**Hand-over note: electric coconut grater**

The customer supplies grocers, market stalls and kitchens that sell fresh coconut. They want an electric coconut grater on its own stand. The operator switches on, holds half a coconut against a turning grating head and works the shell clean. They expect to sell 1,500 a year.

- **Coconuts:** half shells, 90 to 130 mm across inside. Shreds no thicker than 2 mm.
- **Catching:** the gratings must end up in the stall's own bowl, 500 mm across the rim and 460 mm just under it. The machine carries the bowl, 5 kg when full, within 5 degrees of level.
- **Working height:** centre of the grating head 800 to 1,050 mm above the floor.
- **Stability:** it stands free on a level floor. Operators push with up to 40 N, straight in or from the side, and it must neither tip nor slide.
- **Parking:** with the bowl taken away it must fit a gap 550 mm wide and 700 mm deep.
- **Mass:** 27 kg at most, for two people to lift off a van.
- **Supply:** 240 V, 50 Hz, single phase, from a BS 1363 socket.
- **Cleaning:** coconut juice gets everywhere. The stand is wiped, not hosed. The grating head must come off for washing with ordinary hand tools. Juice must be kept away from the motor and wiring.

The maker is a small welding and fabricating shop. It buys motors and electrical fittings complete, and will not pay for injection-mould tooling at this volume.

---

**Where the shreds go**

The bowl and the push decide most of this machine. A 500 mm bowl has to sit where the gratings fall, and a free-standing machine has to take 40 N at about elbow height.

I consider a vertical head first, with the operator pressing down. That helps stability, but juice runs down the spindle towards a motor underneath and needs a rubbing seal. With a horizontal head, the motor sits behind a wall and the shreds can fall forward. So I put the head on a horizontal axis inside a basin lying on its side, open to the operator. The lower wall slopes 8 degrees down towards the rim, and the bowl hangs below the rim.

The largest shell, pressed on one side of the head, reaches about 100 mm from the axis on the other. A hand adds 40. The basin's inside radius is 169 mm at the floor and grows towards the rim, so the knuckles clear it. The rim is 438 mm across, and the head's nose lies 79 mm behind it.

**Drive**

A belt would let me choose any speed, but it adds pulleys, a guard and a second pair of bearings. I drive the head directly. A four-pole motor at 1,420 rpm moves the tooth tips at π × 0.0686 m × 23.7/s = 5.1 m/s. A two-pole motor would double that and store four times the energy in a head that hands work close to.

If the drag equals the full 40 N push, the torque is 40 N × 34 mm = 1.4 N m. A 370 W motor gives 2.5 N m. I buy a capacitor-start motor in IEC frame 80, with its 19 × 40 shaft and a manual-reset thermal cut-out.

The head could fit straight on the motor shaft, but then juice reaches plain steel, and the set screws sit inside the basin. I turn a 32 mm spindle from 304 stainless to go between them. A key takes the torque: 6.5 N m at stall over a 9.5 mm radius is 680 N, about 10 MPa on the hub's keyway. The shaft end bears on the floor of the bore, so the push goes to the motor's bearing and not to the set screws.

The spindle passes the basin floor with 3 mm all round. A 60 mm silicone slinger in a groove covers the 38 mm hole from inside and throws juice back.

The head screws on with a right-hand M16 thread. The motor turns anticlockwise as the operator sees it, so cutting tightens the joint. To remove the head, hold the spindle's 27 mm flats behind the bracket and turn a 6 mm bar in one of the head's side holes.

**A head with 227 teeth**

Machining each tooth is slow work, and a punched sheet dome has seams and raw edges that hold flesh. I investment-cast the head in 304, teeth and all. It is 65 mm across and 82 long, or 68.6 over the teeth, so it enters a 90 mm shell. The teeth stand 1.6 to 1.8 mm proud, and the smooth surface between them limits the cut. Each leans halfway towards the direction in which its part of the wax die opens.

**The basin**

At this volume, without an injection mould, I vacuum-form the basin from 5 mm polypropylene. The formed surface is a little over twice the opening, so the mean wall is about 2.2 mm. The floor meets the tool first and stays nearly at sheet thickness, which suits the screws; the slinger is placed for a 5 mm floor. A 3 mm laser-cut bracket, welded to the front of the frame, carries the basin on four M6 screws.

**Standing still under a push**

The stand is welded S235: 32 × 32 × 3 angle for the 305 mm square top and the legs, 40 × 3 flat for the rails, 45 × 6 flat for the feet. The machine comes to about 24.8 kg, or 243 N, with the head axis at 942 mm. Vertical legs would put the outer edges of the soles 156 mm from the middle, and it would tip sideways at 243 × 156 / 942 = 40 N, with nothing in hand. Splaying the legs 5.3 degrees both ways moves the edges out to 230 mm and raises the figure to 59 N. Backwards it is about 74 N, because the centre of mass lies some 56 mm forward.

Bare painted feet could slide on wet tiles, so each stands on a bought silicone rubber sole, 40 mm across and 15 thick. The M6 screw that holds it is sunk nearly 5 mm clear of the floor.

The motor feet are too narrow to reach the frame's sides, so two 30 × 12 flat bars run front to back under them. The fan cowl hangs 9 mm below the feet. The 12 mm bars lift its lowest point 3 mm above the frame's top.

**Holding the bowl, then losing it**

A fixed ring for this bowl would make the machine over 900 mm deep at all times, against 700 allowed for parking. The ring has to fold. A strut or latch adds loose pieces, so I let the ring be its own spring.

It is one 10 mm rod in S355, 476 mm across inside, with ends turned in through holes in the front legs. Swung up, its arms ride over bevelled pegs on the legs, spread by about 10 mm a side and spring back into shallow grooves. To lower it, lift a little, spread it and hand it down. Spring pins through the rod ends, inside the legs, stop the spread at 13 mm, so the ends cannot leave their holes.

At the peg, each arm carries 25 N × 258 mm = 6.5 N m from the full bowl. With the hoop's own weight that makes about 80 MPa. The pivot pulls 15 mm inside the arm's line, which adds a twist of 15/21 of that moment and brings the combined stress to about 94 MPa. The short distance from pivot to peg, 21 mm, makes the angle sensitive: 1 mm of peg height tilts the hoop 2.7 degrees. The pegs are therefore set in a jig from the pivot holes.

Somebody will lean on the raised hoop, and then it should bend before the machine tips. The full bowl leaves each arm 355 − 94 = 261 MPa, or 22 N m of bending with its twist, so the rod starts to yield at 2 × 22 / 0.506 = 87 N at the front edge. Yielded right through, an arm so twisted carries 47 N m, of which bowl and hoop take 8, so it gives way at 2 × 39 / 0.506 = 154 N. With front feet as short as the rear ones, about 70 N would tip the machine forward. I make them 170 mm longer, so that their soles reach 400 mm from the middle, under the bowl. The centre of mass is then 338 mm behind that edge, the bowl's 38 mm and the hoop's front 286 mm ahead of it, and tipping takes (243 × 338 − 50 × 38) / 286, or about 280 N. Each foot then carries 287 N × 174 mm = 50 N m, or 185 MPa. If the pivots bind and take up the twist, a rod that yields above about 470 MPa would outlast this, so I buy it hot rolled, not cold drawn, and check its certificate.

**Making and assembling**

The stand's angle, flat and peg rod are sawn, drilled or turned where needed, MIG welded and painted. The hoop is bent, painted and only then cross drilled, since paint would close its pin holes. The order then follows from what passes through what:

1. Weld the top frame, then the bearers, legs, rails, feet, bracket and pegs. Paint, then screw on the soles.
2. Spring the hoop into its holes and drive the stop pins.
3. Fit key, spindle and set screws to the motor. Bolt it down with the spindle through the bracket's 42 mm hole.
4. Screw on the basin. The slinger is larger than both holes, so it follows from the front, and then the head.
5. Mount the switch box on the side of the frame, wire it, bond the stand to earth, and check earth continuity and direction of rotation.

**Check against the brief**

- **Half shells, 90 to 130 mm:** met. The head is 68.6 mm over the teeth, and a hand on the largest shell sweeps about 140 mm from the axis, inside the basin's 169.
- **Shreds up to 2 mm:** teeth at most 1.8 mm proud; shred thickness to be tested.
- **Bowl:** met for fit. The rim rests on a ring 476 mm inside, and the basin's edge lies over the bowl. Whether all the gratings land in it is to be tested.
- **5 kg within 5 degrees:** the empty hoop stands 1 to 3 degrees above level, depending on play in the pivots. I estimate 1 to 2 below when full, and a peg 1 mm low adds 2.7, so the jig must hold the pegs to 1 mm; to be tested.
- **Head height:** met, 942 mm against 800 to 1,050.
- **40 N push, tipping:** met, about 59 N sideways and 74 N backwards.
- **40 N push, sliding:** needs a friction of at least 40 / 243 = 0.16, and more from the side, where the push also twists the stand. Wet paint can grip less than that on smooth tiles, so the feet have rubber soles. Their grip on a wet floor is to be tested.
- **Parking gap:** met as modelled, 496 mm wide against 550 and about 640 deep against 700, with the hoop down and the cord coiled; to be measured again with the pedal.
- **Mass:** about 24.8 kg as modelled. The pedal and the new switch share the 2.2 kg left, so the finished machine is to be weighed.
- **Supply:** met. It draws about 600 W, or some 4 A at a power factor of about 0.65, usual for a capacitor-start motor, against the plug's 13 A fuse.
- **Head off with hand tools:** met for access, with a 27 mm spanner and a 6 mm bar. A sudden jam can tighten the thread beyond the motor's stall torque, so the force needed then is to be tested.
- **Juice kept out:** not met at the switch, otherwise to be tested. The slinger does not rub, and the switch is an ordinary unsealed one that wet fingers will touch.
- **Tooling:** no plastic injection mould. The head's wax die and the basin's forming tool are still to be quoted and put to the maker.

**What stays open, and what worries me**

There is no guard over the head, no brake and no interlock. The head coasts to rest, and because the rocker stays on, the machine restarts after a power cut. These need a safety review before sale, which must also settle what guard can stand round the head and still let a shell on. A sealed no-volt switch must replace the rocker, to keep juice out and the motor off when power returns. A hold-to-run pedal, sealed too because it stands where juice drips, must cut the motor when the foot lifts. A capacitor-start motor stands only so many starts an hour, so one for every half shell must be checked with its maker; the coasting time has to be measured, as a brake could unscrew the head. Until both are fitted, these needs are missed. Still to be worked out are the size of the switch and its box, the neutral for its coil, and the pedal's contacts, cord and parking place. Neither is in the model that follows, and both hold up its release.

The raised hoop is not for leaning on: with a full bowl, about 87 N at its front edge starts to bend it for good, and about 150 N brings the bowl down. The customer must say whether that will do; if not, the rod must be thicker and the front feet longer. With the hoop lowered, the front feet stick out some 50 mm beyond it, where a shoe can catch them; their ends need a bright marking, and the customer has yet to say if that is enough. The operator also reaches some 420 mm over the bowl to the head; operators must try this, and a longer spindle would bring the head nearer. Rusty pegs may make the arms stick, and then the hands must spread them, so the pegs must change to stainless steel before release. An 8 degree slope may not clear wet shreds unaided; that needs a trial with real coconut, and a steeper wall if they stay.

design.py (build123d, millimetres) builds the pieces and their assembly, and ends with product, the parts list, where each made piece names the folder of its shop programs. Its other words: bodies: what moves as one, the first standing still; joins: how the copies of a body hold; joints: a tree, each at 0 in the pose drawn; holds_by: the pair that keeps a setting, or hand, or load; stops: copies that meet at the end of a range; followers: pushed along until they touch; cables: drawn only; order: each copy with the way it comes from, and how far; show: about six seconds of the product at work; slack: loose by nature, but captive; limbs: a latch, tab or flap that bends as part of its piece; carries: the load of its use; yearly: how many are made in a year; spec: the ratings, loads, sizes and flows of such a product.

FILE: design.py
"""Electric coconut grater: a spiked head on a motor shaft, inside a basin, on a welded stand."""
from math import atan, cos, degrees, hypot, radians, sin, tan

from build123d import *


# Stand
HEIGHT, TOP, PAD, PLATE_T = 850, 305, 45, 3
PAD_T, TOE = 6, 170  # the front feet are longer by this toe, so that a loaded hoop bends before the machine tips
SOLE_D, SOLE_T, SOLE_HOLE, SINK_D, SINK = 40, 15, 6.6, 20, 11  # the screw's head is sunk clear of the floor
FOOT_Z = SOLE_T + PAD_T
ANGLE, ANGLE_T = 32, 3
SPLAY = 5.3
RAIL_W, RAIL_T, RAIL_Z = 40, 3, 371
WELD_GAP = 0.2
BEARER_L, BEARER_W, BEARER_T, BEARER_HOLE = 280, 30, 12, 9  # two flat bars on the frame carry the motor
SLOPE = tan(radians(SPLAY))
LEG_RISE = HEIGHT - ANGLE - FOOT_Z
LEG_L = LEG_RISE * hypot(1, SLOPE, SLOPE)


def half_width(z):
    """From the middle of the stand to the outside of its legs."""
    return TOP / 2 + (HEIGHT - ANGLE - z) * SLOPE


FOOT = half_width(FOOT_Z)
LEG_AT = Location((-FOOT, -FOOT, FOOT_Z), (-1, 1, 0), degrees(atan(hypot(SLOPE, SLOPE))))
RAIL_L = 2 * (half_width(RAIL_Z) - ANGLE - WELD_GAP)

# Bowl hoop
ROD_D, PIVOT_D, PIVOT_X, PIVOT_Z = 10, 10.5, -159, 593
PIN_TIP, PIN_L, ARM_L = 150, 22.5, 85
STOP_D, STOP_L, STOP_Y = 3, 16, 155  # spring pins inside the legs end the spread at 13 a side; 10 clears the pegs
ELBOW_R, WAIST_R, RING_R = 15, 25, 243
TOE_IN, FLARE, HANG = 5.4, 35, 21
STOP_TURN = 90 - HANG + SPLAY  # with the hoop hanging, the pins lie along the legs: punch above, anvil below
PEG_D, PEG_L, PEG_TIP = 12, 36, 191.5  # thicker than the hoop's rod, so that the ramp is flat enough not to lock
PEG_Z = PIVOT_Z - 9  # the empty hoop stands a little above level, and a full bowl bends it a little below
PEG_RAMP, PEG_TURN = 36, 35  # the ramps face the rising arms, which spring in over the pegs
SEAT_R, SEAT_DEPTH, SEAT_BACK = 6, 1, 4.5  # the raised arm lies in a groove, and cannot slide off
SPREAD, FLEX_AT, REACH = 3.1, (174, 450), RING_R + ROD_D  # all this spread is used once, to fit the hoop before its spring pins
WAIST_Y = (PIN_TIP + PIN_L + ELBOW_R * cos(radians(TOE_IN)) - ARM_L * sin(radians(TOE_IN))
           + WAIST_R * (cos(radians(TOE_IN)) - cos(radians(FLARE))))
FLARE_L = (RING_R * cos(radians(FLARE)) - WAIST_Y) / sin(radians(FLARE))
PIVOT_AT = LEG_AT.inverse() * Plane((PIVOT_X, -half_width(PIVOT_Z), PIVOT_Z), z_dir=(0, -1, 0)).location

# Motor: IEC 60072 frame 80, foot mounted, with its 19 x 40 shaft end and 6 x 6 x 32 key
SHAFT_D, SHAFT_L, JOURNAL_D, KEY_W, KEY_DEPTH, KEY_L = 19, 40, 20, 6, 3.5, 32
MOTOR_X, AXIS_H, FOOT_A, FOOT_B, FOOT_C, FOOT_T, BOLT_HOLE = -120, 80, 125, 100, 50, 6, 10  # foot
SHELL_R, SHIELD_R, SHIELD_L, BODY_L, TIE_R = 76, 78, 14, 186, 82
COWL_R, COWL_X, COWL_L, COWL_T, COWL_SCREW_X = 89, 163, 90, 1, 172
TBOX_X, TBOX_Z, TBOX_W, TBOX_H, TBOX_OUT, LID_T, LID_PITCH = 114, -10, 46, 35, 119, 5, 50
COVER_X, COVER_L, COVER_W, COVER_FOOT = 88, 110, 50, 8
DECK_Z = HEIGHT + BEARER_T
AXIS_Z = DECK_Z + AXIS_H
BEARER_HOLES = [(MOTOR_X + FOOT_C + x, 0, 0) for x in (0, FOOT_B)]

BASIN_WALL, BASIN_DEPTH, RIM_R, RIM_BEAD, FLOOR_R, CORNER_R, WALL_DRAFT = 2.2, 189, 219, 6, 171, 18, 8
BASIN_SHEET = 5  # the floor meets the tool first and stays nearly as thick as the sheet; it is drawn at the mean wall
RECESS_R, RECESS, STEP_Z, STEP, FLARE_Z, LIP = 138, 2, 131, 2, 168, 10
SPINDLE_HOLE, SCREW_HOLE, SCREW_PITCH, SCREW_RISE = 38, 6.6, (192, 120), 12
SCREW_HOLES = [(x * SCREW_PITCH[0] / 2, y * SCREW_PITCH[1] / 2 + SCREW_RISE) for x in (-1, 1) for y in (-1, 1)]
BRACKET_EDGE, BRACKET_FOOT, BRACKET_DROP, BRACKET_HOLE = 14, 150, 107, 42
BRACKET_X = -TOP / 2 - PLATE_T

# Head: an investment casting, in one piece with its teeth
HEAD_D, HEAD_L, NOSE_R, NOSE_ANGLE, HEAD_X = 65, 82, 26, 49, -180
TOOTH_H, TOOTH_TIP, TOOTH_FLANK, TOOTH_ROOT = 1.8, 0.3, 25, 1.2  # four-sided points
RING_PITCH, RING_TEETH, NOSE_RINGS = 7.5, [1, 6, 12, 16] + [24] * 8, 3
TOMMY_D, TOMMY_Z, TOMMY_DEPTH = 6.5, 7.5, 16  # a 6 mm bar in the smooth band unscrews the head
STUD_D, STUD_PITCH, STUD_L, THREAD_DEPTH, TAP_DRILL_DEPTH = 16, 2, 28, 32, 40

# Spindle: keyed to the motor shaft, whose end bears on the floor of its bore
SPINDLE_D, SPINDLE_X, RELIEF_D, RELIEF_W = 32, MOTOR_X - 1, 13, 4
KEYWAY_TO, UNDERCUT_D, UNDERCUT_W = SHAFT_D / 2 + 2.8, 26.5, 4  # DIN 6885 hub keyway, run out into an undercut
FLATS, FLATS_L, SET_D, SET_L, SET_AT = 27, 16, 6, 6, (9, 22)  # spanner and hex key reach these behind the bracket
SLINGER_D, SLINGER_T, SLINGER_BORE, GROOVE_D = 60, 3, 29.5, 30.5
SLINGER_GAP = 2.5  # it covers the basin's hole from inside, and throws the juice back into the basin
SLINGER_AT = SPINDLE_X - BRACKET_X + BASIN_SHEET + SLINGER_GAP
SPINDLE_L, BORE_DEPTH = SPINDLE_X - HEAD_X, SHAFT_L + SPINDLE_X - MOTOR_X
CHAMFER = 0.5

# Switch: plate 86 x 86, M3.5 screws at the 60.3 centres of BS 4662
SWITCH, SWITCH_PITCH, SWITCH_X, SWITCH_Z, BOX_DEPTH, BOX_WALL, FACE_T = 86, 60.3, -113, 808, 30, 2.5, 8
ROCKER_W, ROCKER_H, ROCKER_TILT = 14, 26, 7
SPACER_L, FIX_Y, FIX_X = 6, 25, (-18, 0, 18)  # two screws with the earth stud between
FIX_HOLE = 4.5
ENTRIES, LOOP_AT, POLES_AT = [(3, -27), (27, -8)], [(-26, -28), (-26, -14)], [(-6, 10), (6, 10)]
FLEX_D, CORE_D, GLAND_D, GLAND_L, GLAND_THREAD = 9, 3, 16, 25, 8
WASHER_T, SMALL_WASHER_T, RING_T, THIN_NUT_H = 1.6, 0.8, 0.8, 2.2

UP = (Align.CENTER, Align.CENTER, Align.MIN)
DOWN = (Align.CENTER, Align.CENTER, Align.MAX)
FLIP = Rot(180, 0, 0)


def angle_section():
    with BuildSketch() as section:  # rolled angle without its root radius
        Rectangle(ANGLE, ANGLE_T, align=Align.MIN)
        Rectangle(ANGLE_T, ANGLE, align=Align.MIN)
    return section.sketch


ANGLE_SECTION = angle_section()


def make_rear_leg():
    with BuildPart() as leg:
        extrude(ANGLE_SECTION, LEG_L + ANGLE)
        for z, keep in ((0, Keep.TOP), (LEG_L, Keep.BOTTOM)):
            split(bisect_by=Plane((0, 0, z), z_dir=(-SLOPE, -SLOPE, 1)), keep=keep)
    return leg.part


def make_near_leg():
    with BuildPart() as leg:
        add(make_rear_leg())
        with Locations(PIVOT_AT):
            Hole(PIVOT_D / 2, 2 * ANGLE_T)
    return leg.part


def make_far_leg():
    return mirror(make_near_leg(), Plane((0, 0, 0), z_dir=(1, -1, 0)))


def make_top_member():
    with BuildPart() as member:
        extrude(Plane.YZ * ANGLE_SECTION, TOP / 2, both=True)
        for side in (-1, 1):
            split(bisect_by=Plane((side * TOP / 2, 0, 0), z_dir=(side, 1, 0)), keep=Keep.BOTTOM)
    return member.part


SWITCH_HOLES = [(-SWITCH_X - x, 0, HEIGHT - SWITCH_Z - FIX_Y) for x in FIX_X]


def make_switch_member():
    with BuildPart() as member:
        add(make_top_member())
        with Locations(*[Location(at, (90, 0, 0)) for at in SWITCH_HOLES]):
            Hole(FIX_HOLE / 2, ANGLE_T)
    return member.part


def make_motor_bearer():
    with BuildPart() as bearer:
        Box(BEARER_L, BEARER_W, BEARER_T, align=UP)
        with Locations(*BEARER_HOLES):
            Hole(BEARER_HOLE / 2)
    return bearer.part


def make_rail():
    with BuildPart() as rail:
        with BuildSketch():
            Trapezoid(RAIL_L + RAIL_W * SLOPE, RAIL_W, 90 - SPLAY)
        extrude(amount=RAIL_T / 2, both=True)
    return rail.part


def make_foot_pad(toe=0):
    with BuildPart() as pad:
        with BuildSketch():
            with Locations((-toe / 2, 0)):
                RectangleRounded(PAD + toe, PAD, PLATE_T)
        extrude(amount=PAD_T)
        with Locations((-toe, 0, 0)):
            Hole(SOLE_HOLE / 2)
    return pad.part


def make_front_foot():
    return make_foot_pad(TOE)


def make_sole():
    with BuildPart() as sole:
        Cylinder(SOLE_D / 2, SOLE_T, align=UP)
        Hole(SOLE_HOLE / 2)
        Cylinder(SINK_D / 2, SINK, align=UP, mode=Mode.SUBTRACT)
    return sole.part


def make_basin_bracket():
    x, y = (pitch / 2 + BRACKET_EDGE for pitch in SCREW_PITCH)
    side = [(BRACKET_FOOT / 2, -BRACKET_DROP), (x, SCREW_RISE - y), (x, SCREW_RISE + y)]
    with BuildPart() as bracket:
        with BuildSketch() as outline:
            Polygon(*side, *[(-u, v) for u, v in reversed(side)], align=None)
            fillet(outline.vertices(), BRACKET_EDGE)
        extrude(amount=PLATE_T)
        Hole(BRACKET_HOLE / 2)
        with Locations(*SCREW_HOLES):
            Hole(SCREW_HOLE / 2)
    return bracket.part


PEG_MIDDLE = PEG_L - PEG_D / 2 * tan(radians(PEG_RAMP))


def make_peg():
    with BuildPart() as peg:
        Cylinder(PEG_D / 2, PEG_L, align=UP)
        with Locations((0, 0, PEG_L - SEAT_BACK)):
            Torus(PEG_D / 2 - SEAT_DEPTH + SEAT_R, SEAT_R, mode=Mode.SUBTRACT)
        split(bisect_by=Plane((0, 0, PEG_MIDDLE)).rotated((PEG_RAMP, 0, 0)), keep=Keep.BOTTOM)
    return peg.part


# One half of the hoop from its tip: a straight, then a bend's angle and radius
HOOP_BENDS = [(PIN_L, 90 + TOE_IN, ELBOW_R), (ARM_L, -TOE_IN - FLARE, WAIST_R), (FLARE_L, 90 + FLARE, RING_R)]
STOP_HOLES = [Location((side * STOP_Y, 0, 0), (STOP_TURN, 0, 0)) for side in (-1, 1)]


def make_hoop():
    with BuildPart() as hoop:
        with BuildLine():
            at, heading = Vector(PIN_TIP, 0), Vector(1, 0)
            for straight, turn, radius in HOOP_BENDS:
                run = Line(at, at + heading * straight)
                bend = JernArc(run @ 1, heading, radius, turn)
                at, heading = bend @ 1, bend % 1
            mirror(about=Plane.YZ)
        with BuildSketch(Plane.YZ.offset(PIN_TIP)):
            Circle(ROD_D / 2)
        sweep()
        chamfer(hoop.faces().filter_by(GeomType.PLANE).edges(), CHAMFER)
        with Locations(*STOP_HOLES):
            Cylinder(STOP_D / 2, 2 * ROD_D, mode=Mode.SUBTRACT)  # H12 for ISO 8752 spring pins, drilled after painting
    return hoop.part


def basin_section():
    """Half the section: recessed floor, stepped wall, flare and a rim that is rolled open."""
    def wall(z):
        return FLOOR_R + z * tan(radians(WALL_DRAFT))
    crown, skirt, bead = BASIN_DEPTH - BASIN_WALL, RIM_R - BASIN_WALL, RIM_BEAD - BASIN_WALL
    corners = [((RECESS_R, RECESS), 6), ((RECESS_R + 3 * RECESS, 0), 6), ((FLOOR_R, 0), CORNER_R),
               ((wall(STEP_Z), STEP_Z), 4), ((wall(STEP_Z) + STEP, STEP_Z + 2 * STEP), 4),
               ((wall(FLARE_Z) + STEP, FLARE_Z), 25), ((skirt - RIM_BEAD - 1, crown), bead), ((skirt - 1, crown), bead)]
    with BuildSketch() as section:
        with BuildLine():
            FilletPolyline((0, RECESS), *[p for p, _ in corners], (skirt, BASIN_DEPTH - LIP - 1), radius=[r for _, r in corners])
            offset(amount=BASIN_WALL, side=Side.LEFT)
        make_face()
        with Locations((RIM_R, BASIN_DEPTH - LIP)):  # trimmed lip
            Rectangle(2 * RIM_BEAD, LIP, align=(Align.CENTER, Align.MAX), mode=Mode.SUBTRACT)
    return section.sketch


def make_basin():
    section = Plane.XZ * basin_section()
    with BuildPart() as basin:
        revolve(section, Axis.Z)
        Hole(SPINDLE_HOLE / 2)
        with Locations(*SCREW_HOLES):
            Hole(SCREW_HOLE / 2)
    return basin.part


def head_outline():
    """From the nose to the back, as radius and height: nose arc, flank arc, cylinder."""
    knee = NOSE_R * sin(radians(NOSE_ANGLE))
    flank = (HEAD_D / 2 - knee) / (1 - sin(radians(NOSE_ANGLE)))
    with BuildLine() as outline:
        nose = JernArc((0, HEAD_L), (1, 0), NOSE_R, -NOSE_ANGLE)
        side = JernArc(nose @ 1, nose % 1, flank, NOSE_ANGLE - 90)
        Line(side @ 1, (HEAD_D / 2, 0))
    return outline.wire()


def tooth_seats():
    """A plane on the head's surface for each tooth, its z pointing out."""
    outline, seats = head_outline(), []
    for ring, count in enumerate(RING_TEETH):
        u = ring * RING_PITCH / outline.length
        at, along = outline @ u, outline % u
        first = Plane((at.X, 0, at.Y), x_dir=(0, 1, 0), z_dir=(-along.Y, 0, along.X)).location
        for angle in (360 * (k + 0.5) / count for k in range(count)):
            seat = Plane(Rot(0, 0, angle) * first)
            draw = Vector(0, 0, 1) if ring < NOSE_RINGS else Vector(1, 0).rotate(Axis.Z, 90 * round(angle / 90))
            lean = seat.z_dir + draw  # halfway to where its part of the wax die draws
            seats.append(Plane(seat.origin, x_dir=seat.y_dir.cross(lean), z_dir=lean))
    return seats


def drilled(d, depth):
    """The room that a 118 degree drill leaves, down from z = 0."""
    with BuildPart() as hole:
        with BuildSketch(Plane.XZ):
            Polygon((0, 0), (0, -depth - d / 2 / tan(radians(59))), (d / 2, -depth), (d / 2, 0), align=None)
        revolve()
    return hole.part


def head_casting():
    outline, seats = head_outline(), tooth_seats()
    base = TOOTH_TIP + 2 * (TOOTH_H + TOOTH_ROOT) * tan(radians(TOOTH_FLANK))
    with BuildPart() as tooth:
        with BuildSketch(Plane.XY.offset(-TOOTH_ROOT)):
            Rectangle(base, base)
        extrude(amount=TOOTH_H + TOOTH_ROOT, taper=TOOTH_FLANK)
    with BuildPart() as casting:
        with BuildSketch(Plane.XZ):
            with BuildLine():
                add(outline)
                Polyline((HEAD_D / 2, 0), (0, 0), (0, HEAD_L))
            make_face()
        revolve()
        with Locations(*seats):
            add(tooth.part)
    return casting.part


TOMMY_HOLES = [Location((0, side * HEAD_D / 2, TOMMY_Z), (-side * 90, 0, 0)) for side in (-1, 1)]


def make_head():
    casting, pilot, tommy = head_casting(), drilled(STUD_D - STUD_PITCH, TAP_DRILL_DEPTH), drilled(TOMMY_D, TOMMY_DEPTH)
    with BuildPart() as head:
        add(casting)
        chamfer(head.faces().sort_by(Axis.Z)[0].edges(), CHAMFER)
        add(pilot, rotation=(180, 0, 0), mode=Mode.SUBTRACT)
        with Locations(FLIP):
            CounterSinkHole(STUD_D / 2, STUD_D / 2 + CHAMFER, THREAD_DEPTH, 90)  # M16 right hand, on food-grade paste: cutting tightens it
        with Locations(*TOMMY_HOLES):
            add(tommy, mode=Mode.SUBTRACT)
    return head.part


def make_spindle():
    with BuildPart() as spindle:
        Cylinder(SPINDLE_D / 2, SPINDLE_L, align=UP)
        chamfer(spindle.edges().filter_by(GeomType.CIRCLE), CHAMFER)
        with BuildSketch(Plane.XY.offset(SLINGER_AT)):  # groove for the slinger
            Circle(SPINDLE_D)
            Circle(GROOVE_D / 2, mode=Mode.SUBTRACT)
        extrude(amount=SLINGER_T, mode=Mode.SUBTRACT)
        with GridLocations(0, FLATS + SPINDLE_D, 1, 2):
            Box(SPINDLE_D, SPINDLE_D, FLATS_L, align=UP, mode=Mode.SUBTRACT)
        with Locations((0, 0, SPINDLE_L)):
            Cylinder(RELIEF_D / 2, RELIEF_W, align=UP)
        with Locations((0, 0, SPINDLE_L + RELIEF_W)):
            Cylinder(STUD_D / 2, STUD_L - RELIEF_W, align=UP)
        chamfer(spindle.faces().sort_by(Axis.Z)[-1].edges(), (STUD_D - RELIEF_D) / 2)
        with Locations(FLIP):
            CounterSinkHole(SHAFT_D / 2, SHAFT_D / 2 + CHAMFER, BORE_DEPTH, 90)  # reamed H7 for the IEC 19 mm shaft end
        with Locations((0, 0, BORE_DEPTH)):
            Cylinder(UNDERCUT_D / 2, UNDERCUT_W, align=DOWN, mode=Mode.SUBTRACT)
        with BuildSketch():
            Rectangle(KEYWAY_TO, KEY_W, align=(Align.MIN, Align.CENTER))
        extrude(amount=BORE_DEPTH - UNDERCUT_W, mode=Mode.SUBTRACT)
        with Locations(*[Location((0, 0, z), (0, -90, 0)) for z in SET_AT]):
            Cylinder(SET_D / 2, SPINDLE_D, align=UP, mode=Mode.SUBTRACT)
    return spindle.part


def make_slinger():
    with BuildPart() as slinger:
        Cylinder(SLINGER_D / 2, SLINGER_T, align=UP)
        Hole(SLINGER_BORE / 2)
    return slinger.part


# Bought motor, from the shoulder of its shaft, with x toward the fan
TBOX = Plane((TBOX_X, -TBOX_OUT, TBOX_Z), x_dir=(1, 0, 0), z_dir=(0, -1, 0))
COWL_SCREWS = [Rot(120 * k, 0, 0) * Pos(COWL_SCREW_X, 0, COWL_R) for k in range(3)]
COVER_SCREWS = [Rot(side * 22, 0, 0) * Pos(COVER_X, 0, SHELL_R + COWL_T) for side in (-1, 1)]
MOTOR_GLAND = TBOX.location * Location((3, -TBOX_H / 2, -12), (90, 0, 0))
MOTOR_POSTS = [TBOX.location * Pos(x, 6, -26) for x in (-12, 0, 12)]


def make_motor():
    with BuildPart() as motor:
        with BuildSketch(Plane.XY) as section:
            with Locations((2, 0)):
                Rectangle(BODY_L - 2, SHIELD_R, align=Align.MIN)
            fillet(section.vertices().group_by(Axis.Y)[-1], 8)
            with Locations((BODY_L / 2, SHELL_R)):
                Rectangle(BODY_L - 2 * SHIELD_L, 5, align=(Align.CENTER, Align.MIN), mode=Mode.SUBTRACT)
        revolve(axis=Axis.X)
        for start, length, size in ((8, 12, 11), (COWL_X - 3, 20, 11), (5, BODY_L - 10, 5)):  # lugs and tie rods
            with BuildSketch(Plane.YZ.offset(start)):
                with PolarLocations(TIE_R, 3, 30):
                    Circle(size / 2)
            extrude(amount=length)
        with Locations(*[at * Pos(0, 0, -COWL_T) for at in COWL_SCREWS]):
            Cylinder(3.5, COWL_R - SHELL_R, align=DOWN)
            Hole(2, 10)
        with BuildSketch(Plane.YZ.offset(FOOT_C - 11)):  # foot
            with Locations((0, -AXIS_H)):
                Rectangle(FOOT_A + 28, FOOT_T, align=(Align.CENTER, Align.MIN))
                Trapezoid(FOOT_A - 30, 32, 75, align=(Align.CENTER, Align.MIN))
        extrude(amount=FOOT_B + 22)
        with Locations((FOOT_C + FOOT_B / 2, 0, FOOT_T - AXIS_H)), GridLocations(FOOT_B, FOOT_A, 2, 2):
            Hole(BOLT_HOLE / 2, FOOT_T)
        with BuildPart() as cover:  # capacitor cover
            with Locations((COVER_X, 0, 60)):
                Box(COVER_L, COVER_W, 64, align=UP)
            fillet(cover.edges().filter_by_position(Axis.Z, 61, 135), 9)
        with BuildSketch(Plane.YZ.offset(COVER_X)):  # its flange
            Circle(SHELL_R + COWL_T)
            Rectangle(COVER_W + 2 * COVER_FOOT, 2 * SHELL_R, align=(Align.CENTER, Align.MIN), mode=Mode.INTERSECT)
        extrude(amount=COVER_L / 2 + 2, both=True)
        with Locations(*COVER_SCREWS):
            Hole(1.5, 8)
        Cylinder(JOURNAL_D / 2 + 0.05, 2 * BODY_L + 2, rotation=(0, 90, 0), mode=Mode.SUBTRACT)
    return motor.part

def make_fan_cowl():
    with BuildPart() as cowl:
        Cylinder(COWL_R, COWL_L, align=UP)
        fillet(cowl.faces().sort_by(Axis.Z)[-1].edges(), 20)
        offset(amount=-COWL_T, openings=cowl.faces().sort_by(Axis.Z)[0])
        with BuildSketch(Plane.XY.offset(COWL_L)):  # grille
            with PolarLocations(46, 24):
                SlotOverall(46, 4.5)
        extrude(amount=-COWL_T, mode=Mode.SUBTRACT)
        with PolarLocations(COWL_R, 3, 180), Locations(Location((0, 0, COWL_SCREW_X - COWL_X), (0, 90, 0))):
            Hole(2.25, 2 * COWL_T)
    return cowl.part


KEY_AT = Location((SHAFT_D / 2 - KEY_DEPTH, 0, SHAFT_L / 2), (0, 90, 0))


def make_key():
    with BuildPart() as key:
        with BuildSketch():
            SlotOverall(KEY_L, KEY_W)
        extrude(amount=KEY_W)
    return key.part


def make_motor_shaft():
    keyway = KEY_AT * make_key()
    with BuildPart() as shaft:
        Cylinder(SHAFT_D / 2, SHAFT_L, align=UP)
        chamfer(shaft.faces().sort_by(Axis.Z)[-1].edges(), 1)
        Cylinder(JOURNAL_D / 2, BODY_L + 35, align=DOWN)
        add(keyway, mode=Mode.SUBTRACT)
        with BuildSketch(Plane.XY.offset(-BODY_L - 1)):  # fan
            Circle(18)
        extrude(amount=-34)
        with Locations((0, 0, -BODY_L - 22)), PolarLocations(45, 8):
            Box(62, 2, 26)
    return shaft.part


def make_rating_plate():
    with BuildPart() as plate:
        with BuildSketch(Plane.YZ.offset(58)):
            Circle(SHELL_R + 0.5)
            Circle(SHELL_R, mode=Mode.SUBTRACT)
            with Locations((-42, SHELL_R)):
                Rectangle(16, 40, mode=Mode.INTERSECT)
        extrude(amount=70)
        with Locations(*[Rot(34, 0, 0) * Pos(x, 0, SHELL_R + 0.3) for x in (63, 123)]):  # rivets
            Cylinder(2, 1.2, align=UP)
    return plate.part


def box_outline():
    with BuildSketch() as outline:
        RectangleRounded(TBOX_W, TBOX_H, 4)
        with GridLocations(LID_PITCH, 0, 2, 1):
            Circle(4.5)
    return outline.sketch


BOX_OUTLINE = box_outline()


def make_terminal_box():
    with BuildPart() as box:
        extrude(BOX_OUTLINE, SHELL_R - 8 - TBOX_OUT)
        with BuildSketch():
            RectangleRounded(TBOX_W - 8, TBOX_H - 10, 2)
        extrude(amount=-26, mode=Mode.SUBTRACT)
        with GridLocations(LID_PITCH, 0, 2, 1):
            Hole(1.5, 10)
        with Locations(TBOX.location.inverse() * MOTOR_GLAND):
            Hole(GLAND_D / 2, 9)
        with Locations((0, -TBOX_Z, -TBOX_OUT)):
            Cylinder(SHELL_R, 2 * TBOX_W, rotation=(0, 90, 0), mode=Mode.SUBTRACT)
    return box.part

def make_terminal_lid():
    with BuildPart() as lid:
        extrude(BOX_OUTLINE, LID_T)
        chamfer(lid.faces().sort_by(Axis.Z)[-1].edges(), 1)
        with GridLocations(LID_PITCH, 0, 2, 1):
            Hole(1.7)
    return lid.part


def make_terminal():
    with BuildPart() as terminal:
        Box(6, 6, 8, align=UP)
        with Locations((0, 0, 4)):
            Cylinder(1.75, 6, rotation=(90, 0, 0), mode=Mode.SUBTRACT)
    return terminal.part


# Bought switch, from the back of its box, with z out of its face
def make_switch_box():
    with BuildPart() as box:
        with BuildSketch():
            RectangleRounded(SWITCH, SWITCH, 3)
        extrude(amount=BOX_DEPTH)
        offset(amount=-BOX_WALL, openings=box.faces().sort_by(Axis.Z)[-1])
        with Locations((0, 0, BOX_DEPTH)):
            with GridLocations(SWITCH_PITCH + 7, 0, 2, 1):
                Box(16, 9, 12, align=DOWN)
            with GridLocations(SWITCH_PITCH, 0, 2, 1):
                Hole(1.75, 12)
        with Locations(*ENTRIES):  # the fitter drills the back for glands, screws and earth stud
            Hole(GLAND_D / 2, BOX_WALL)
        with Locations(*[(x, FIX_Y) for x in FIX_X]):
            Hole(FIX_HOLE / 2)
    return box.part


def make_switch_plate():
    with BuildPart() as plate:
        with BuildSketch():
            RectangleRounded(SWITCH, SWITCH, 3)
        extrude(amount=FACE_T)
        fillet(plate.faces().sort_by(Axis.Z)[-1].edges(), 2)
        Box(24, 34, 10, align=DOWN)
        with Locations((0, 0, FACE_T)):
            Box(ROCKER_W + 0.5, ROCKER_H + 2, FACE_T + 2, align=DOWN, mode=Mode.SUBTRACT)
            with GridLocations(SWITCH_PITCH, 0, 2, 1):
                CounterBoreHole(2, 3.75, 4)
        with Locations((0, 0, FACE_T / 2)):
            Cylinder(1.55, ROCKER_W + 6, rotation=(0, 90, 0), mode=Mode.SUBTRACT)
    return plate.part


def make_rocker():
    with BuildPart() as rocker:
        with Locations((0, 0, 2)):
            Box(ROCKER_W, ROCKER_H, 9)
        fillet(rocker.faces().sort_by(Axis.Z)[-1].edges(), 1)
        Cylinder(1.5, ROCKER_W + 5, rotation=(0, 90, 0))
    return rocker.part


# Bought plug to BS 1363: cord entry at the origin, body along y, pins along -z
PLUG_PINS = [Location((-11.1, 17, -11)), Location((11.1, 17, -11)), Location((0, 39.2, -11), (0, 0, 90))]


def make_plug():
    with BuildPart() as plug:
        with BuildSketch(Plane.XY.offset(-11)) as outline:
            Polygon((-23, 0), (23, 0), (23, 28), (12, 50), (-12, 50), (-23, 28), align=None)
            fillet(outline.vertices(), 6)
        extrude(amount=22)
        fillet(plug.faces().sort_by(Axis.Z)[-1].edges(), 3)
        with Locations((0, 14, -11)):  # finger guards
            Box(52, 24, 4, align=UP)
        with Locations(Rot(90, 0, 0)):
            Hole(FLEX_D / 2, 8)
    return plug.part


def make_plug_pin(width=6.35, length=17.7):
    with BuildPart() as pin:
        Box(width, 4, length, align=DOWN)
        chamfer(pin.faces().sort_by(Axis.Z)[0].edges(), 1)
    return pin.part


# Standard fasteners
def make_pan_screw(d, length, head_d, head_h):
    with BuildPart() as screw:
        Cylinder(head_d / 2, head_h, align=UP)
        fillet(screw.faces().sort_by(Axis.Z)[-1].edges(), head_h / 2)
        with Locations((0, 0, head_h)), PolarLocations(0, 2, 0, 180):
            Box(d, d / 5, head_h / 2, align=DOWN, mode=Mode.SUBTRACT)
        Cylinder(d / 2, length, align=DOWN)
    return screw.part


def make_bolt(d, length, flats, head_h):
    with BuildPart() as bolt:
        with BuildSketch():
            RegularPolygon(flats / 2, 6, major_radius=False)
        extrude(amount=head_h)
        Cylinder(d / 2, length, align=DOWN)
    return bolt.part


def make_nut(d, flats, height):
    with BuildPart() as nut:
        with BuildSketch():
            RegularPolygon(flats / 2, 6, major_radius=False)
            Circle(d / 2, mode=Mode.SUBTRACT)
        extrude(amount=height)
    return nut.part


def make_washer(bore, outside, thickness):
    with BuildPart() as washer:
        Cylinder(outside / 2, thickness, align=UP)
        Hole(bore / 2)
    return washer.part


def make_set_screw():
    with BuildPart() as screw:
        Cylinder(SET_D / 2, SET_L, align=DOWN)
        chamfer(screw.faces().sort_by(Axis.Z)[0].edges(), 1)
        with BuildSketch():
            RegularPolygon(1.5, 6, major_radius=False)
        extrude(amount=-3.5, mode=Mode.SUBTRACT)
    return screw.part


def make_ring_terminal():
    with BuildPart() as ring:
        Cylinder(4, RING_T, align=UP)
        Hole(2.15)
        with Locations((-9, 0, 0)):
            Box(12, 4, RING_T, align=UP)
        with Locations((-11, 0, 2)):
            Cylinder(2.2, 8, rotation=(0, 90, 0))
    return ring.part


def make_gland():
    with BuildPart() as gland:
        Cylinder(7.6, GLAND_L, align=UP)
        Cylinder(GLAND_D / 2, GLAND_THREAD, align=DOWN)
        for z, height in ((0, 3.5), (5.5, 13.5)):
            with BuildSketch(Plane.XY.offset(z)):
                RegularPolygon(9.5, 6, major_radius=False)
            extrude(amount=height)
        with Locations((0, 0, 19)):
            Cone(9.5, 7.6, GLAND_L - 19, align=UP)
        Hole(FLEX_D / 2)
    return gland.part


def forward(x):
    """On the motor's axis at x, with z toward the operator and y up."""
    return Plane((x, 0, AXIS_Z), x_dir=(0, -1, 0), z_dir=(-1, 0, 0)).location


SIDES = [Rot(0, 0, 90 * k) for k in range(4)]
FEET = [Pos(x * (FOOT - ANGLE / 2), y * (FOOT - ANGLE / 2), SOLE_T) for x, y in ((-1, -1), (1, -1), (1, 1), (-1, 1))]
SOLES = [at * Pos(x, 0, -SOLE_T) for at, x in zip(FEET, (-TOE, 0, 0, -TOE))]
MEMBER_AT = Location((0, -TOP / 2, HEIGHT), (0, 180, 0))
RAIL_AT = Location((0, RAIL_T / 2 - half_width(RAIL_Z), RAIL_Z), (90 - SPLAY, 0, 0))
HOOP_AT = Location((PIVOT_X, 0, PIVOT_Z), (0, HANG, 0)) * Plane((0, 0, 0), x_dir=(0, 1, 0), z_dir=(-1, 0, 0)).location
PEG_X = -half_width(PEG_Z) - PEG_D / 2 / cos(radians(SPLAY))
PEGS = [Location((PEG_X, side * (PEG_TIP - PEG_L), PEG_Z), (0, -PEG_TURN, 90 + side * 90)) * Rot(90, 0, 0) for side in (-1, 1)]
MOTOR_AT = Pos(MOTOR_X, 0, AXIS_Z)
BOX_AT = Location((SWITCH_X, -TOP / 2 - SPACER_L, SWITCH_Z), (90, 0, 0))
PLUG_AT = Location((156, -128, 900), (0, 0, -62)) * Rot(0, 58, 0)
BEARERS = [Pos(0, side * FOOT_A / 2, HEIGHT) for side in (-1, 1)]
BOLTS = [bearer * Pos(at) for at in BEARER_HOLES for bearer in BEARERS]
SCREWS = [forward(BRACKET_X) * Pos(at) for at in SCREW_HOLES]
FIXINGS = [BOX_AT * Pos(x, FIX_Y) for x in FIX_X[::2]]
INSIDE = Pos(0, 0, -SPACER_L - ANGLE_T) * FLIP
STUD = BOX_AT * Pos(FIX_X[1], FIX_Y)
RING = STUD * Location((0, 0, BOX_WALL + THIN_NUT_H), (0, 0, 30))
BOX_GLANDS = [BOX_AT * Pos(at) * FLIP for at in ENTRIES]
TERMINALS = ([BOX_AT * Pos(x, y, BOX_DEPTH - 18) for x, y in POLES_AT]
             + [BOX_AT * Location((x, y, BOX_WALL), (0, 0, 90)) for x, y in LOOP_AT])

if __name__ == "__main__":
    rear_leg, member, bearer, rail, pad = make_rear_leg(), make_top_member(), make_motor_bearer(), make_rail(), make_foot_pad()
    peg, terminal, gland, set_screw = make_peg(), make_terminal(), make_gland(), make_set_screw()
    washer_6, washer_8 = make_washer(6.4, 18, WASHER_T), make_washer(8.4, 16, WASHER_T)
    washer_4, screw_4 = make_washer(4.3, 9, SMALL_WASHER_T), make_pan_screw(4, 20, 8, 3.1)
    assembly = Compound(children=[
        MEMBER_AT * make_switch_member(),  # Switch member-1
        *[side * MEMBER_AT * member for side in SIDES[1:]],  # Top member
        *[at * bearer for at in BEARERS],  # Motor bearer
        LEG_AT * make_near_leg(),  # Near leg-1
        SIDES[3] * LEG_AT * make_far_leg(),  # Far leg-1
        *[side * LEG_AT * rear_leg for side in SIDES[1:3]],  # Rear leg
        *[side * RAIL_AT * rail for side in SIDES],  # Rail
        *[at * make_front_foot() for at in FEET[::3]],  # Front foot
        *[at * pad for at in FEET[1:3]],  # Foot pad
        *[at * make_sole() for at in SOLES],  # Sole
        *[at * Pos(0, 0, SINK) * FLIP * washer_6 for at in SOLES],  # Sole washer
        *[at * Pos(0, 0, SINK - WASHER_T) * FLIP * make_pan_screw(6, 20, 12, 4.6) for at in SOLES],  # Sole screw
        *[at * Pos(0, 0, FOOT_Z) * make_nut(6, 10, 7) for at in SOLES],  # Sole nut
        forward(-TOP / 2) * make_basin_bracket(),  # Basin bracket-1
        *[at * peg for at in PEGS],  # Peg
        HOOP_AT * make_hoop(),  # Hoop-1
        *[HOOP_AT * at * Pos(0, 0, -STOP_L / 2) * make_washer(1.8, STOP_D, STOP_L) for at in STOP_HOLES],  # Stop pin
        MOTOR_AT * make_motor(),  # Motor-1
        MOTOR_AT * Location((COWL_X, 0, 0), (0, 90, 0)) * make_fan_cowl(),  # Fan cowl-1
        *[MOTOR_AT * at * make_pan_screw(4, 8, 8, 3.1) for at in COWL_SCREWS],  # Cowl screw
        *[MOTOR_AT * at * make_pan_screw(3, 6, 5.6, 2.4) for at in COVER_SCREWS],  # Cover screw
        MOTOR_AT * make_rating_plate(),  # Rating plate-1
        MOTOR_AT * TBOX.location * make_terminal_box(),  # Terminal box-1
        *[MOTOR_AT * at * terminal for at in MOTOR_POSTS],  # Motor terminal
        MOTOR_AT * TBOX.location * make_terminal_lid(),  # Terminal lid-1
        *[MOTOR_AT * TBOX.location * Pos(side * LID_PITCH / 2, 0, LID_T) * make_pan_screw(3, 12, 5.6, 2.4) for side in (-1, 1)],  # Lid screw
        forward(MOTOR_X) * make_motor_shaft(),  # Motor shaft-1
        forward(MOTOR_X) * KEY_AT * make_key(),  # Key-1
        *[at * FLIP * make_bolt(8, 35, 13, 5.3) for at in BOLTS],  # Motor bolt
        *[at * Pos(0, 0, BEARER_T + FOOT_T) * washer_8 for at in BOLTS],  # Motor washer
        *[at * Pos(0, 0, BEARER_T + FOOT_T + WASHER_T) * make_nut(8, 13, 9.2) for at in BOLTS],  # Motor nut
        forward(SPINDLE_X) * make_spindle(),  # Spindle-1
        *[forward(SPINDLE_X) * Location((-SHAFT_D / 2 - SET_L, 0, z), (0, -90, 0)) * set_screw for z in SET_AT],  # Set screw
        forward(SPINDLE_X - SLINGER_AT) * make_slinger(),  # Slinger-1
        forward(BRACKET_X + RECESS) * make_basin(),  # Basin-1
        *[at * Pos(0, 0, BASIN_WALL) * washer_6 for at in SCREWS],  # Basin washer
        *[at * Pos(0, 0, BASIN_WALL + WASHER_T) * make_pan_screw(6, 20, 12, 4.6) for at in SCREWS],  # Basin screw
        *[at * Pos(0, 0, -PLATE_T) * FLIP * make_nut(6, 10, 7) for at in SCREWS],  # Basin nut
        forward(HEAD_X) * make_head(),  # Head-1
        BOX_AT * make_switch_box(),  # Switch box-1
        *[at * FLIP * make_washer(4.3, 10, SPACER_L) for at in FIXINGS],  # Spacer
        *[at * Pos(0, 0, BOX_WALL) * screw_4 for at in FIXINGS],  # Box screw
        *[at * INSIDE * washer_4 for at in FIXINGS],  # Box washer
        *[at * INSIDE * Pos(0, 0, SMALL_WASHER_T) * make_nut(4, 7, 5) for at in FIXINGS],  # Box nut
        STUD * INSIDE * Pos(0, 0, SMALL_WASHER_T) * screw_4,  # Earth stud-1
        *[at * make_washer(4.3, 8, SMALL_WASHER_T) for at in (STUD * INSIDE, RING * Pos(0, 0, RING_T))],  # Lock washer
        STUD * Pos(0, 0, -SPACER_L) * make_nut(4, 7, SPACER_L),  # Earth pillar-1
        STUD * Pos(0, 0, BOX_WALL) * make_nut(4, 7, THIN_NUT_H),  # Thin nut-1
        RING * make_ring_terminal(),  # Ring terminal-1
        RING * Pos(0, 0, RING_T + SMALL_WASHER_T) * make_nut(4, 7, 3.2),  # Earth nut-1
        *[at * gland for at in (*BOX_GLANDS, MOTOR_AT * MOTOR_GLAND)],  # Cable gland
        *[BOX_AT * Pos(x, y, BOX_WALL) * make_nut(GLAND_D, 22, 5) for x, y in ENTRIES],  # Gland nut
        *[at * terminal for at in TERMINALS[:2]],  # Switch terminal
        *[at * terminal for at in TERMINALS[2:]],  # Loop terminal
        BOX_AT * Pos(0, 0, BOX_DEPTH) * make_switch_plate(),  # Switch plate-1
        BOX_AT * Location((0, 0, BOX_DEPTH + FACE_T / 2), (-ROCKER_TILT, 0, 0)) * make_rocker(),  # Rocker-1
        *[BOX_AT * Pos(side * SWITCH_PITCH / 2, 0, BOX_DEPTH + FACE_T - 4) * make_pan_screw(3.5, 12, 7, 2.6) for side in (-1, 1)],  # Plate screw
        PLUG_AT * make_plug(),  # Plug-1
        *[PLUG_AT * at * make_plug_pin() for at in PLUG_PINS[:2]],  # Plug pin
        PLUG_AT * PLUG_PINS[2] * make_plug_pin(8, 22.7),  # Earth pin-1
    ])


def made(name, material, finish, **more):
    return {"folder": name.lower().replace(" ", "_"), "material": material, "finish": finish, **more}


def bought(name, material, finish, **more):
    return {"bought": name, "material": material, "finish": finish, **more}


def cable(d, finish, *points, start="stand"):
    """A smooth run through points; a Location among them also gives the direction, along its z."""
    spots = [p.position if isinstance(p, Location) else Vector(p) for p in points]
    ways = [Plane(p).z_dir if isinstance(p, Location) else (spots[min(k + 1, len(spots) - 1)] - spots[max(k - 1, 0)]).normalized()
            for k, p in enumerate(points)]
    return {"d": d, "finish": finish, "through": [["stand" if k else start, list(at), list(way)] for k, (at, way) in enumerate(zip(spots, ways))]}


def copies(name, count):
    return [f"{name}-{k + 1}" for k in range(count)]


def thread(male, d, pitch, start, end):
    return {"male": male, "d": d, "pitch": pitch, "from": start, "to": end}


def put(names, way, travel):
    return {"put": names, "from": list(way), "travel": travel}


def spot(at, *offset):
    return (at * Pos(*offset)).position


def into(gland):
    """The tip of a gland and its inner end, for a cable that enters it."""
    return [gland * Pos(0, 0, z) * FLIP for z in (GLAND_L, -GLAND_THREAD)]


def core(colour, gland, offset, terminal):
    """One core of a flex, from the inner end of a gland to a terminal."""
    return cable(CORE_D, colour, gland * Pos(*offset, -GLAND_THREAD) * FLIP, terminal * Location((0, 0, 4), (-90, 0, 0)))


# Live runs from the plug's fuse through the switch to the motor; neutral and earth loop through the switch box,
# and a tail bonds the stand
CORES = [("brown plastic", (0, 2)), ("blue plastic", (-2, -1)), ("green plastic", (2, -1))]  # earth is green and yellow
HANK = [Location((x, -114, HEIGHT + FLEX_D * (turn + 0.55)), (0, 0, -a)) * Location((0, -25, 0), (0, -90, 0))
        for turn in range(4) for x, start in ((50, 0), (175, 180)) for a in range(start, start + 181, 90)][1:-3]
SLACK = [(140, -78, 882), (200, -78, 880), (234, -115, 864), (222, -154, 828), (175, -176, 778), (118, -183, 738), (66, -180, 708),
         (0, -158, 682), (-55, -130, 690), (-84, -96, 735), (-86, -98, 788)]
CABLES = [  # supply cord, motor lead, their cores, earth tail
    cable(FLEX_D, "grey plastic", PLUG_AT * Location((0, 8, 0), (90, 0, 0)), (120, -146, 895), (82, -150, 870),
          Location((50, -147, HEIGHT + FLEX_D * 0.55), (0, -90, 0)), *HANK, *SLACK, *into(BOX_GLANDS[1]), start="plug"),
    cable(FLEX_D, "grey plastic", *[at * FLIP for at in reversed(into(MOTOR_AT * MOTOR_GLAND))],
          (-3, -106, 850), (-14, -92, 805), (-55, -62, 786), (-100, -82, 781), *into(BOX_GLANDS[0])),
    *[core(colour, gland, offset, terminal) for gland, pole in zip(BOX_GLANDS, TERMINALS)
      for (colour, offset), terminal in zip(CORES, (pole, *TERMINALS[2:]))],
    *[core(colour, MOTOR_AT * MOTOR_GLAND, offset, MOTOR_AT * post) for (colour, offset), post in zip(CORES, MOTOR_POSTS)],
    cable(CORE_D, "green plastic", TERMINALS[3] * Location((0, 0, 4), (-90, 0, 0)), spot(BOX_AT, -33, -5, 7),
          RING * Location((-15, 0, 2), (0, 90, 0)), spot(RING, -7, 0, 2)),
]

PAINT, MOTOR_PAINT = "#0a78b4 paint", "#14165a paint"
MOTOR = ("single-phase capacitor-start motor 240 V 50 Hz 370 W 1420 rpm, IEC frame 80 B3, shaft 19 x 40, anticlockwise, "
         "with manual-reset thermal cut-out")
SWITCH_UNIT = "surface rocker switch 86 x 86, 250 V 10 AX, with box and loop terminals"
PLUG = "plug BS 1363 250 V with 13 A fuse and cord grip"
FRAME = ["Switch member-1", *copies("Top member", 3)]
LEGS = ["Near leg-1", *copies("Rear leg", 2), "Far leg-1"]
PADS = ["Front foot-1", *copies("Foot pad", 2), "Front foot-2"]
OUTWARD = [Vector(0, -1, 0).rotate(Axis.Z, 90 * k) for k in range(4)]
MOTOR_PARTS = ["Motor-1", "Motor shaft-1", "Fan cowl-1", *copies("Cowl screw", 3), *copies("Cover screw", 2), "Rating plate-1",
               "Terminal box-1", *copies("Motor terminal", 3), "Terminal lid-1", *copies("Lid screw", 2)]
PLUG_PARTS = ["Plug-1", *copies("Plug pin", 2), "Earth pin-1"]
AHEAD, BEHIND, NEAR, FAR, ABOVE, BELOW = (-1, 0, 0), (1, 0, 0), (0, -1, 0), (0, 1, 0), (0, 0, 1), (0, 0, -1)
ARMS = ["near arm", "far arm"]
SEATED = 90 - HANG + 3

product = {
    "name": "Coconut grater",
    "yearly": 1500,
    "pieces": {
        **{name: made(name, "mild steel S235", PAINT) for name in
           ("Switch member", "Top member", "Motor bearer", "Near leg", "Far leg", "Rear leg", "Rail", "Front foot", "Foot pad", "Basin bracket", "Peg")},
        "Hoop": made("Hoop", "structural steel S355", PAINT),
        "Basin": made("Basin", "PP", "#0080f5 plastic"),
        "Head": made("Head", "stainless steel 304", "stainless steel",
                     threads=[thread(False, STUD_D, STUD_PITCH, (0, 0, 0), (0, 0, THREAD_DEPTH))]),
        "Spindle": made("Spindle", "stainless steel 304", "stainless steel",
                        threads=[thread(True, STUD_D, STUD_PITCH, (0, 0, SPINDLE_L + RELIEF_W), (0, 0, SPINDLE_L + STUD_L))]),
        "Slinger": made("Slinger", "silicone", "white rubber"),
        "Sole": bought("recessed silicone rubber foot 40 x 15 for M6 screw", "silicone", "white rubber"),
        "Motor": bought(MOTOR, "steel", MOTOR_PAINT, grams=8200),
        "Fan cowl": bought(MOTOR, "steel", MOTOR_PAINT, grams=400),
        "Motor shaft": bought(MOTOR, "steel", "steel", grams=900),
        "Rating plate": bought(MOTOR, "aluminium", "black paint"),
        "Terminal box": bought(MOTOR, "PA6-GF30 V0", "black plastic", threads=[
            thread(False, GLAND_D, 1.5, *[spot(TBOX.location.inverse() * MOTOR_GLAND, 0, 0, z) for z in (0, -GLAND_THREAD)])]),
        "Terminal lid": bought(MOTOR, "PA6-GF30 V0", "black plastic"),
        "Motor terminal": bought(MOTOR, "brass", "brass"),
        **{name: bought(MOTOR, "steel", "zinc steel") for name in ("Cowl screw", "Cover screw", "Lid screw")},
        **{name: bought(SWITCH_UNIT, "PC V0", "white plastic") for name in ("Switch box", "Switch plate", "Rocker")},
        **{name: bought(SWITCH_UNIT, "brass", "brass") for name in ("Switch terminal", "Loop terminal")},
        "Plate screw": bought(SWITCH_UNIT, "steel", "nickel"),
        "Plug": bought(PLUG, "PC V0", "white plastic"),
        **{name: bought(PLUG, "brass", "brass") for name in ("Plug pin", "Earth pin")},
        "Cable gland": {"bought": "GLAND M16", "finish": "black plastic"},

        "Gland nut": bought("locknut M16 x 1.5 for cable glands", "PA6", "black plastic",
                            threads=[thread(False, GLAND_D, 1.5, (0, 0, 0), (0, 0, 5))]),
        "Motor bolt": {"bought": "ISO4017 M8x35"},
        "Key": bought("parallel key DIN 6885 A 6 x 6 x 32", "steel C45", "steel"),
        "Stop pin": bought("slotted spring pin ISO 8752 3 x 16 A2", "stainless spring steel 301", "stainless steel"),
        "Motor washer": {"bought": "ISO7089 M8"},
        "Motor nut": {"bought": "ISO7040 M8"},
        "Set screw": bought("ISO4026 M6x6", "stainless steel 304", "stainless steel"),
        **{name: bought("large washer ISO 7093 M6 A2", "stainless steel 304", "stainless steel") for name in ("Basin washer", "Sole washer")},
        **{name: bought("ISO7045 M6x20", "stainless steel 304", "stainless steel") for name in ("Basin screw", "Sole screw")},
        **{name: bought("ISO7040 M6", "stainless steel 304", "stainless steel") for name in ("Basin nut", "Sole nut")},
        "Spacer": bought("spacer 4.3 x 10 x 6", "brass", "brass"),
        **{name: {"bought": "ISO7045 M4x20"} for name in ("Box screw", "Earth stud")},
        "Box washer": {"bought": "ISO7089 M4"},
        "Box nut": {"bought": "ISO10511 M4"},
        "Lock washer": bought("serrated lock washer DIN 6798 A M4", "spring steel", "zinc steel"),
        "Earth pillar": bought("hexagon spacer nut M4 x 6", "brass", "brass", threads=[thread(False, 4, 0.7, (0, 0, 0), (0, 0, SPACER_L))]),
        "Thin nut": {"bought": "ISO4035 M4"},  # it and the pillar shut the stud's hole in the switch box
        "Ring terminal": bought("crimp ring terminal M4, 1.5 mm2", "copper", "tin"),
        "Earth nut": {"bought": "ISO4032 M4"},
    },
    "bodies": {"stand": FRAME, "hoop": ["Hoop-1", *copies("Stop pin", 2)], "rocker": ["Rocker-1"], "plug": PLUG_PARTS,
               "rotor": ["Motor shaft-1", "Key-1", "Spindle-1", *copies("Set screw", 2), "Slinger-1", "Head-1"]},
    "joins": [
        *[[FRAME[k], FRAME[k - 1], "weld"] for k in range(4)],  # the stand is MIG welded
        *[[bearer, side, "weld"] for bearer in copies("Motor bearer", 2) for side in FRAME[1::2]],
        *[[LEGS[k], other, "weld"] for k in range(4)
          for other in (FRAME[k], FRAME[k - 1], f"Rail-{k + 1}", f"Rail-{(k - 1) % 4 + 1}", PADS[k])],
        ["Basin bracket-1", FRAME[3], "weld"], ["Peg-1", "Near leg-1", "weld"], ["Peg-2", "Far leg-1", "weld"],
        ["Slinger-1", "Spindle-1", "press"],  # stretched into its groove
        *[[pin, "Hoop-1", "press"] for pin in copies("Stop pin", 2)]],
    "joints": [
        {"name": "spin", "type": "hinge", "on": "stand", "moves": "rotor", "at": [MOTOR_X, 0, AXIS_Z], "axis": AHEAD},
        {"name": "switch", "type": "hinge", "on": "stand", "moves": "rocker", "at": spot(BOX_AT, 0, 0, BOX_DEPTH + FACE_T / 2),
         "axis": BEHIND, "range": [0, 2 * ROCKER_TILT], "holds_by": ["Rocker-1", "Switch plate-1"]},
        {"name": "raise", "type": "hinge", "on": "stand", "moves": "hoop", "at": [PIVOT_X, 0, PIVOT_Z], "axis": FAR,
         "range": [0, 127], "holds_by": ["near arm", "Peg-1"]},
        {"name": "cord end", "type": "ball", "on": "stand", "moves": "plug", "at": PLUG_AT.position, "axis": Plane(PLUG_AT).y_dir,
         "slack": True}],  # the plug lies loose on the coil and goes as far as its cord reaches
    "stops": [{"joint": "raise", "at": 0, "between": ["near arm", "Near leg-1"]}],
    "followers": [{"joint": arm, "between": [arm, peg], "toward": -1} for arm, peg in zip(ARMS, copies("Peg", 2))],

    "limbs": [{"name": name, "of": "Hoop-1", "box": [[left, -ROD_D, -ROD_D], [left + REACH, FLEX_AT[1], ROD_D]],
               "at": spot(HOOP_AT, side * FLEX_AT[0], FLEX_AT[1], 0), "axis": Plane(HOOP_AT).z_dir * side, "range": [0, SPREAD], "with": [pin]}
              for name, side, left, pin in zip(ARMS, (-1, 1), (-REACH, 0), copies("Stop pin", 2))],
    "cables": CABLES,
    "carries": [{"on": ["Hoop-1"], "newtons": 50}],  # a full bowl
    "spec": {"volts": 240, "watts": 600, "grams": 25000, "mates": [["Spindle-1", "M16"]],  # 600 W drawn for 370 W at the shaft
             "loads": [{"on": "Head-1", "newtons": 40, "way": BEHIND},  # the push of a half coconut, on the free-standing machine
                       {"joint": "spin", "newton_metres": 6.5}]},  # the motor stalling
    "order": [
        {"put": FRAME[:1]}, *[put([FRAME[k]], OUTWARD[k], 60) for k in (1, 2, 3)],
        put(copies("Motor bearer", 2), ABOVE, 60),
        *[put([leg], BELOW, 60) for leg in LEGS],
        *[put([f"Rail-{k + 1}"], OUTWARD[k], 60) for k in range(4)],
        put(PADS, BELOW, 30),
        put(["Basin bracket-1"], AHEAD, 60), put(copies("Peg", 2), AHEAD, 60),
        *[put(copies(name, 4), BELOW, 60) for name in ("Sole", "Sole washer", "Sole screw")],  # after painting
        {"put": copies("Sole nut", 4), "path": [[0, 0, 12], [-100, 0, 0]]},  # clear of the screws, then out of the rear legs' angles
        put(["Hoop-1"], (-1, 0, 0.3), 100),  # spread by hand and let go into its holes
        {"put": copies("Stop pin", 2), "path": [Plane(HOOP_AT * STOP_HOLES[0]).z_dir * 30, [150, 0, 0]]},
        {"group": "drive", "steps": [
            {"put": MOTOR_PARTS}, put(["Cable gland-3"], BELOW, 30), put(["Key-1"], NEAR, 20),
            put(["Spindle-1"], AHEAD, 50), put(copies("Set screw", 2), FAR, 30)]},
        {"put": ["@drive"], "path": [[0, 0, 1], [100, 0, 0], [0, 0, 200]]},
        *[put([f"{name}-{k}", f"{name}-{k + 2}"], side, 120) for name in ("Motor washer", "Motor nut") for k, side in ((1, NEAR), (2, FAR))],
        put(copies("Motor bolt", 4), BELOW, 50),
        put(["Basin-1"], AHEAD, 100), put(copies("Basin washer", 4), AHEAD, 200), put(copies("Basin screw", 4), AHEAD, 200),
        put(copies("Basin nut", 4), BEHIND, 15), put(["Slinger-1"], AHEAD, 200), put(["Head-1"], AHEAD, 180),
        put(["Lock washer-1"], FAR, 30), put(["Earth stud-1"], FAR, 30), put(["Earth pillar-1"], NEAR, 30),
        {"group": "box", "steps": [
            {"put": ["Switch box-1", *copies("Loop terminal", 2)]}, put(copies("Cable gland", 2), FAR, 20),
            {"put": ["Gland nut-2"], "path": [[0, -7, 0], [0, 0, -14], [0, -30, 0]]}, put(["Gland nut-1"], NEAR, 40)]},
        put(copies("Spacer", 2), NEAR, 20), put(["@box"], NEAR, 60),
        put(copies("Box screw", 2), NEAR, 50), put(copies("Box washer", 2), FAR, 20), put(copies("Box nut", 2), FAR, 20),
        *[put([name], NEAR, 40) for name in ("Thin nut-1", "Ring terminal-1", "Lock washer-2", "Earth nut-1")],
        put(["Switch plate-1", "Rocker-1", *copies("Switch terminal", 2)], NEAR, 40), put(copies("Plate screw", 2), NEAR, 30),
        put(PLUG_PARTS, ABOVE, 60)],  # wired to the cord and laid on its coil
    "show": [{"move": {"raise": SEATED + 6}, "seconds": 1.5}, {"move": {"raise": SEATED}, "seconds": 0.3},
             {"move": {"switch": 2 * ROCKER_TILT}, "seconds": 0.4},
             {"move": {"spin": 1800}, "seconds": 3.4, "steady": True}],
}
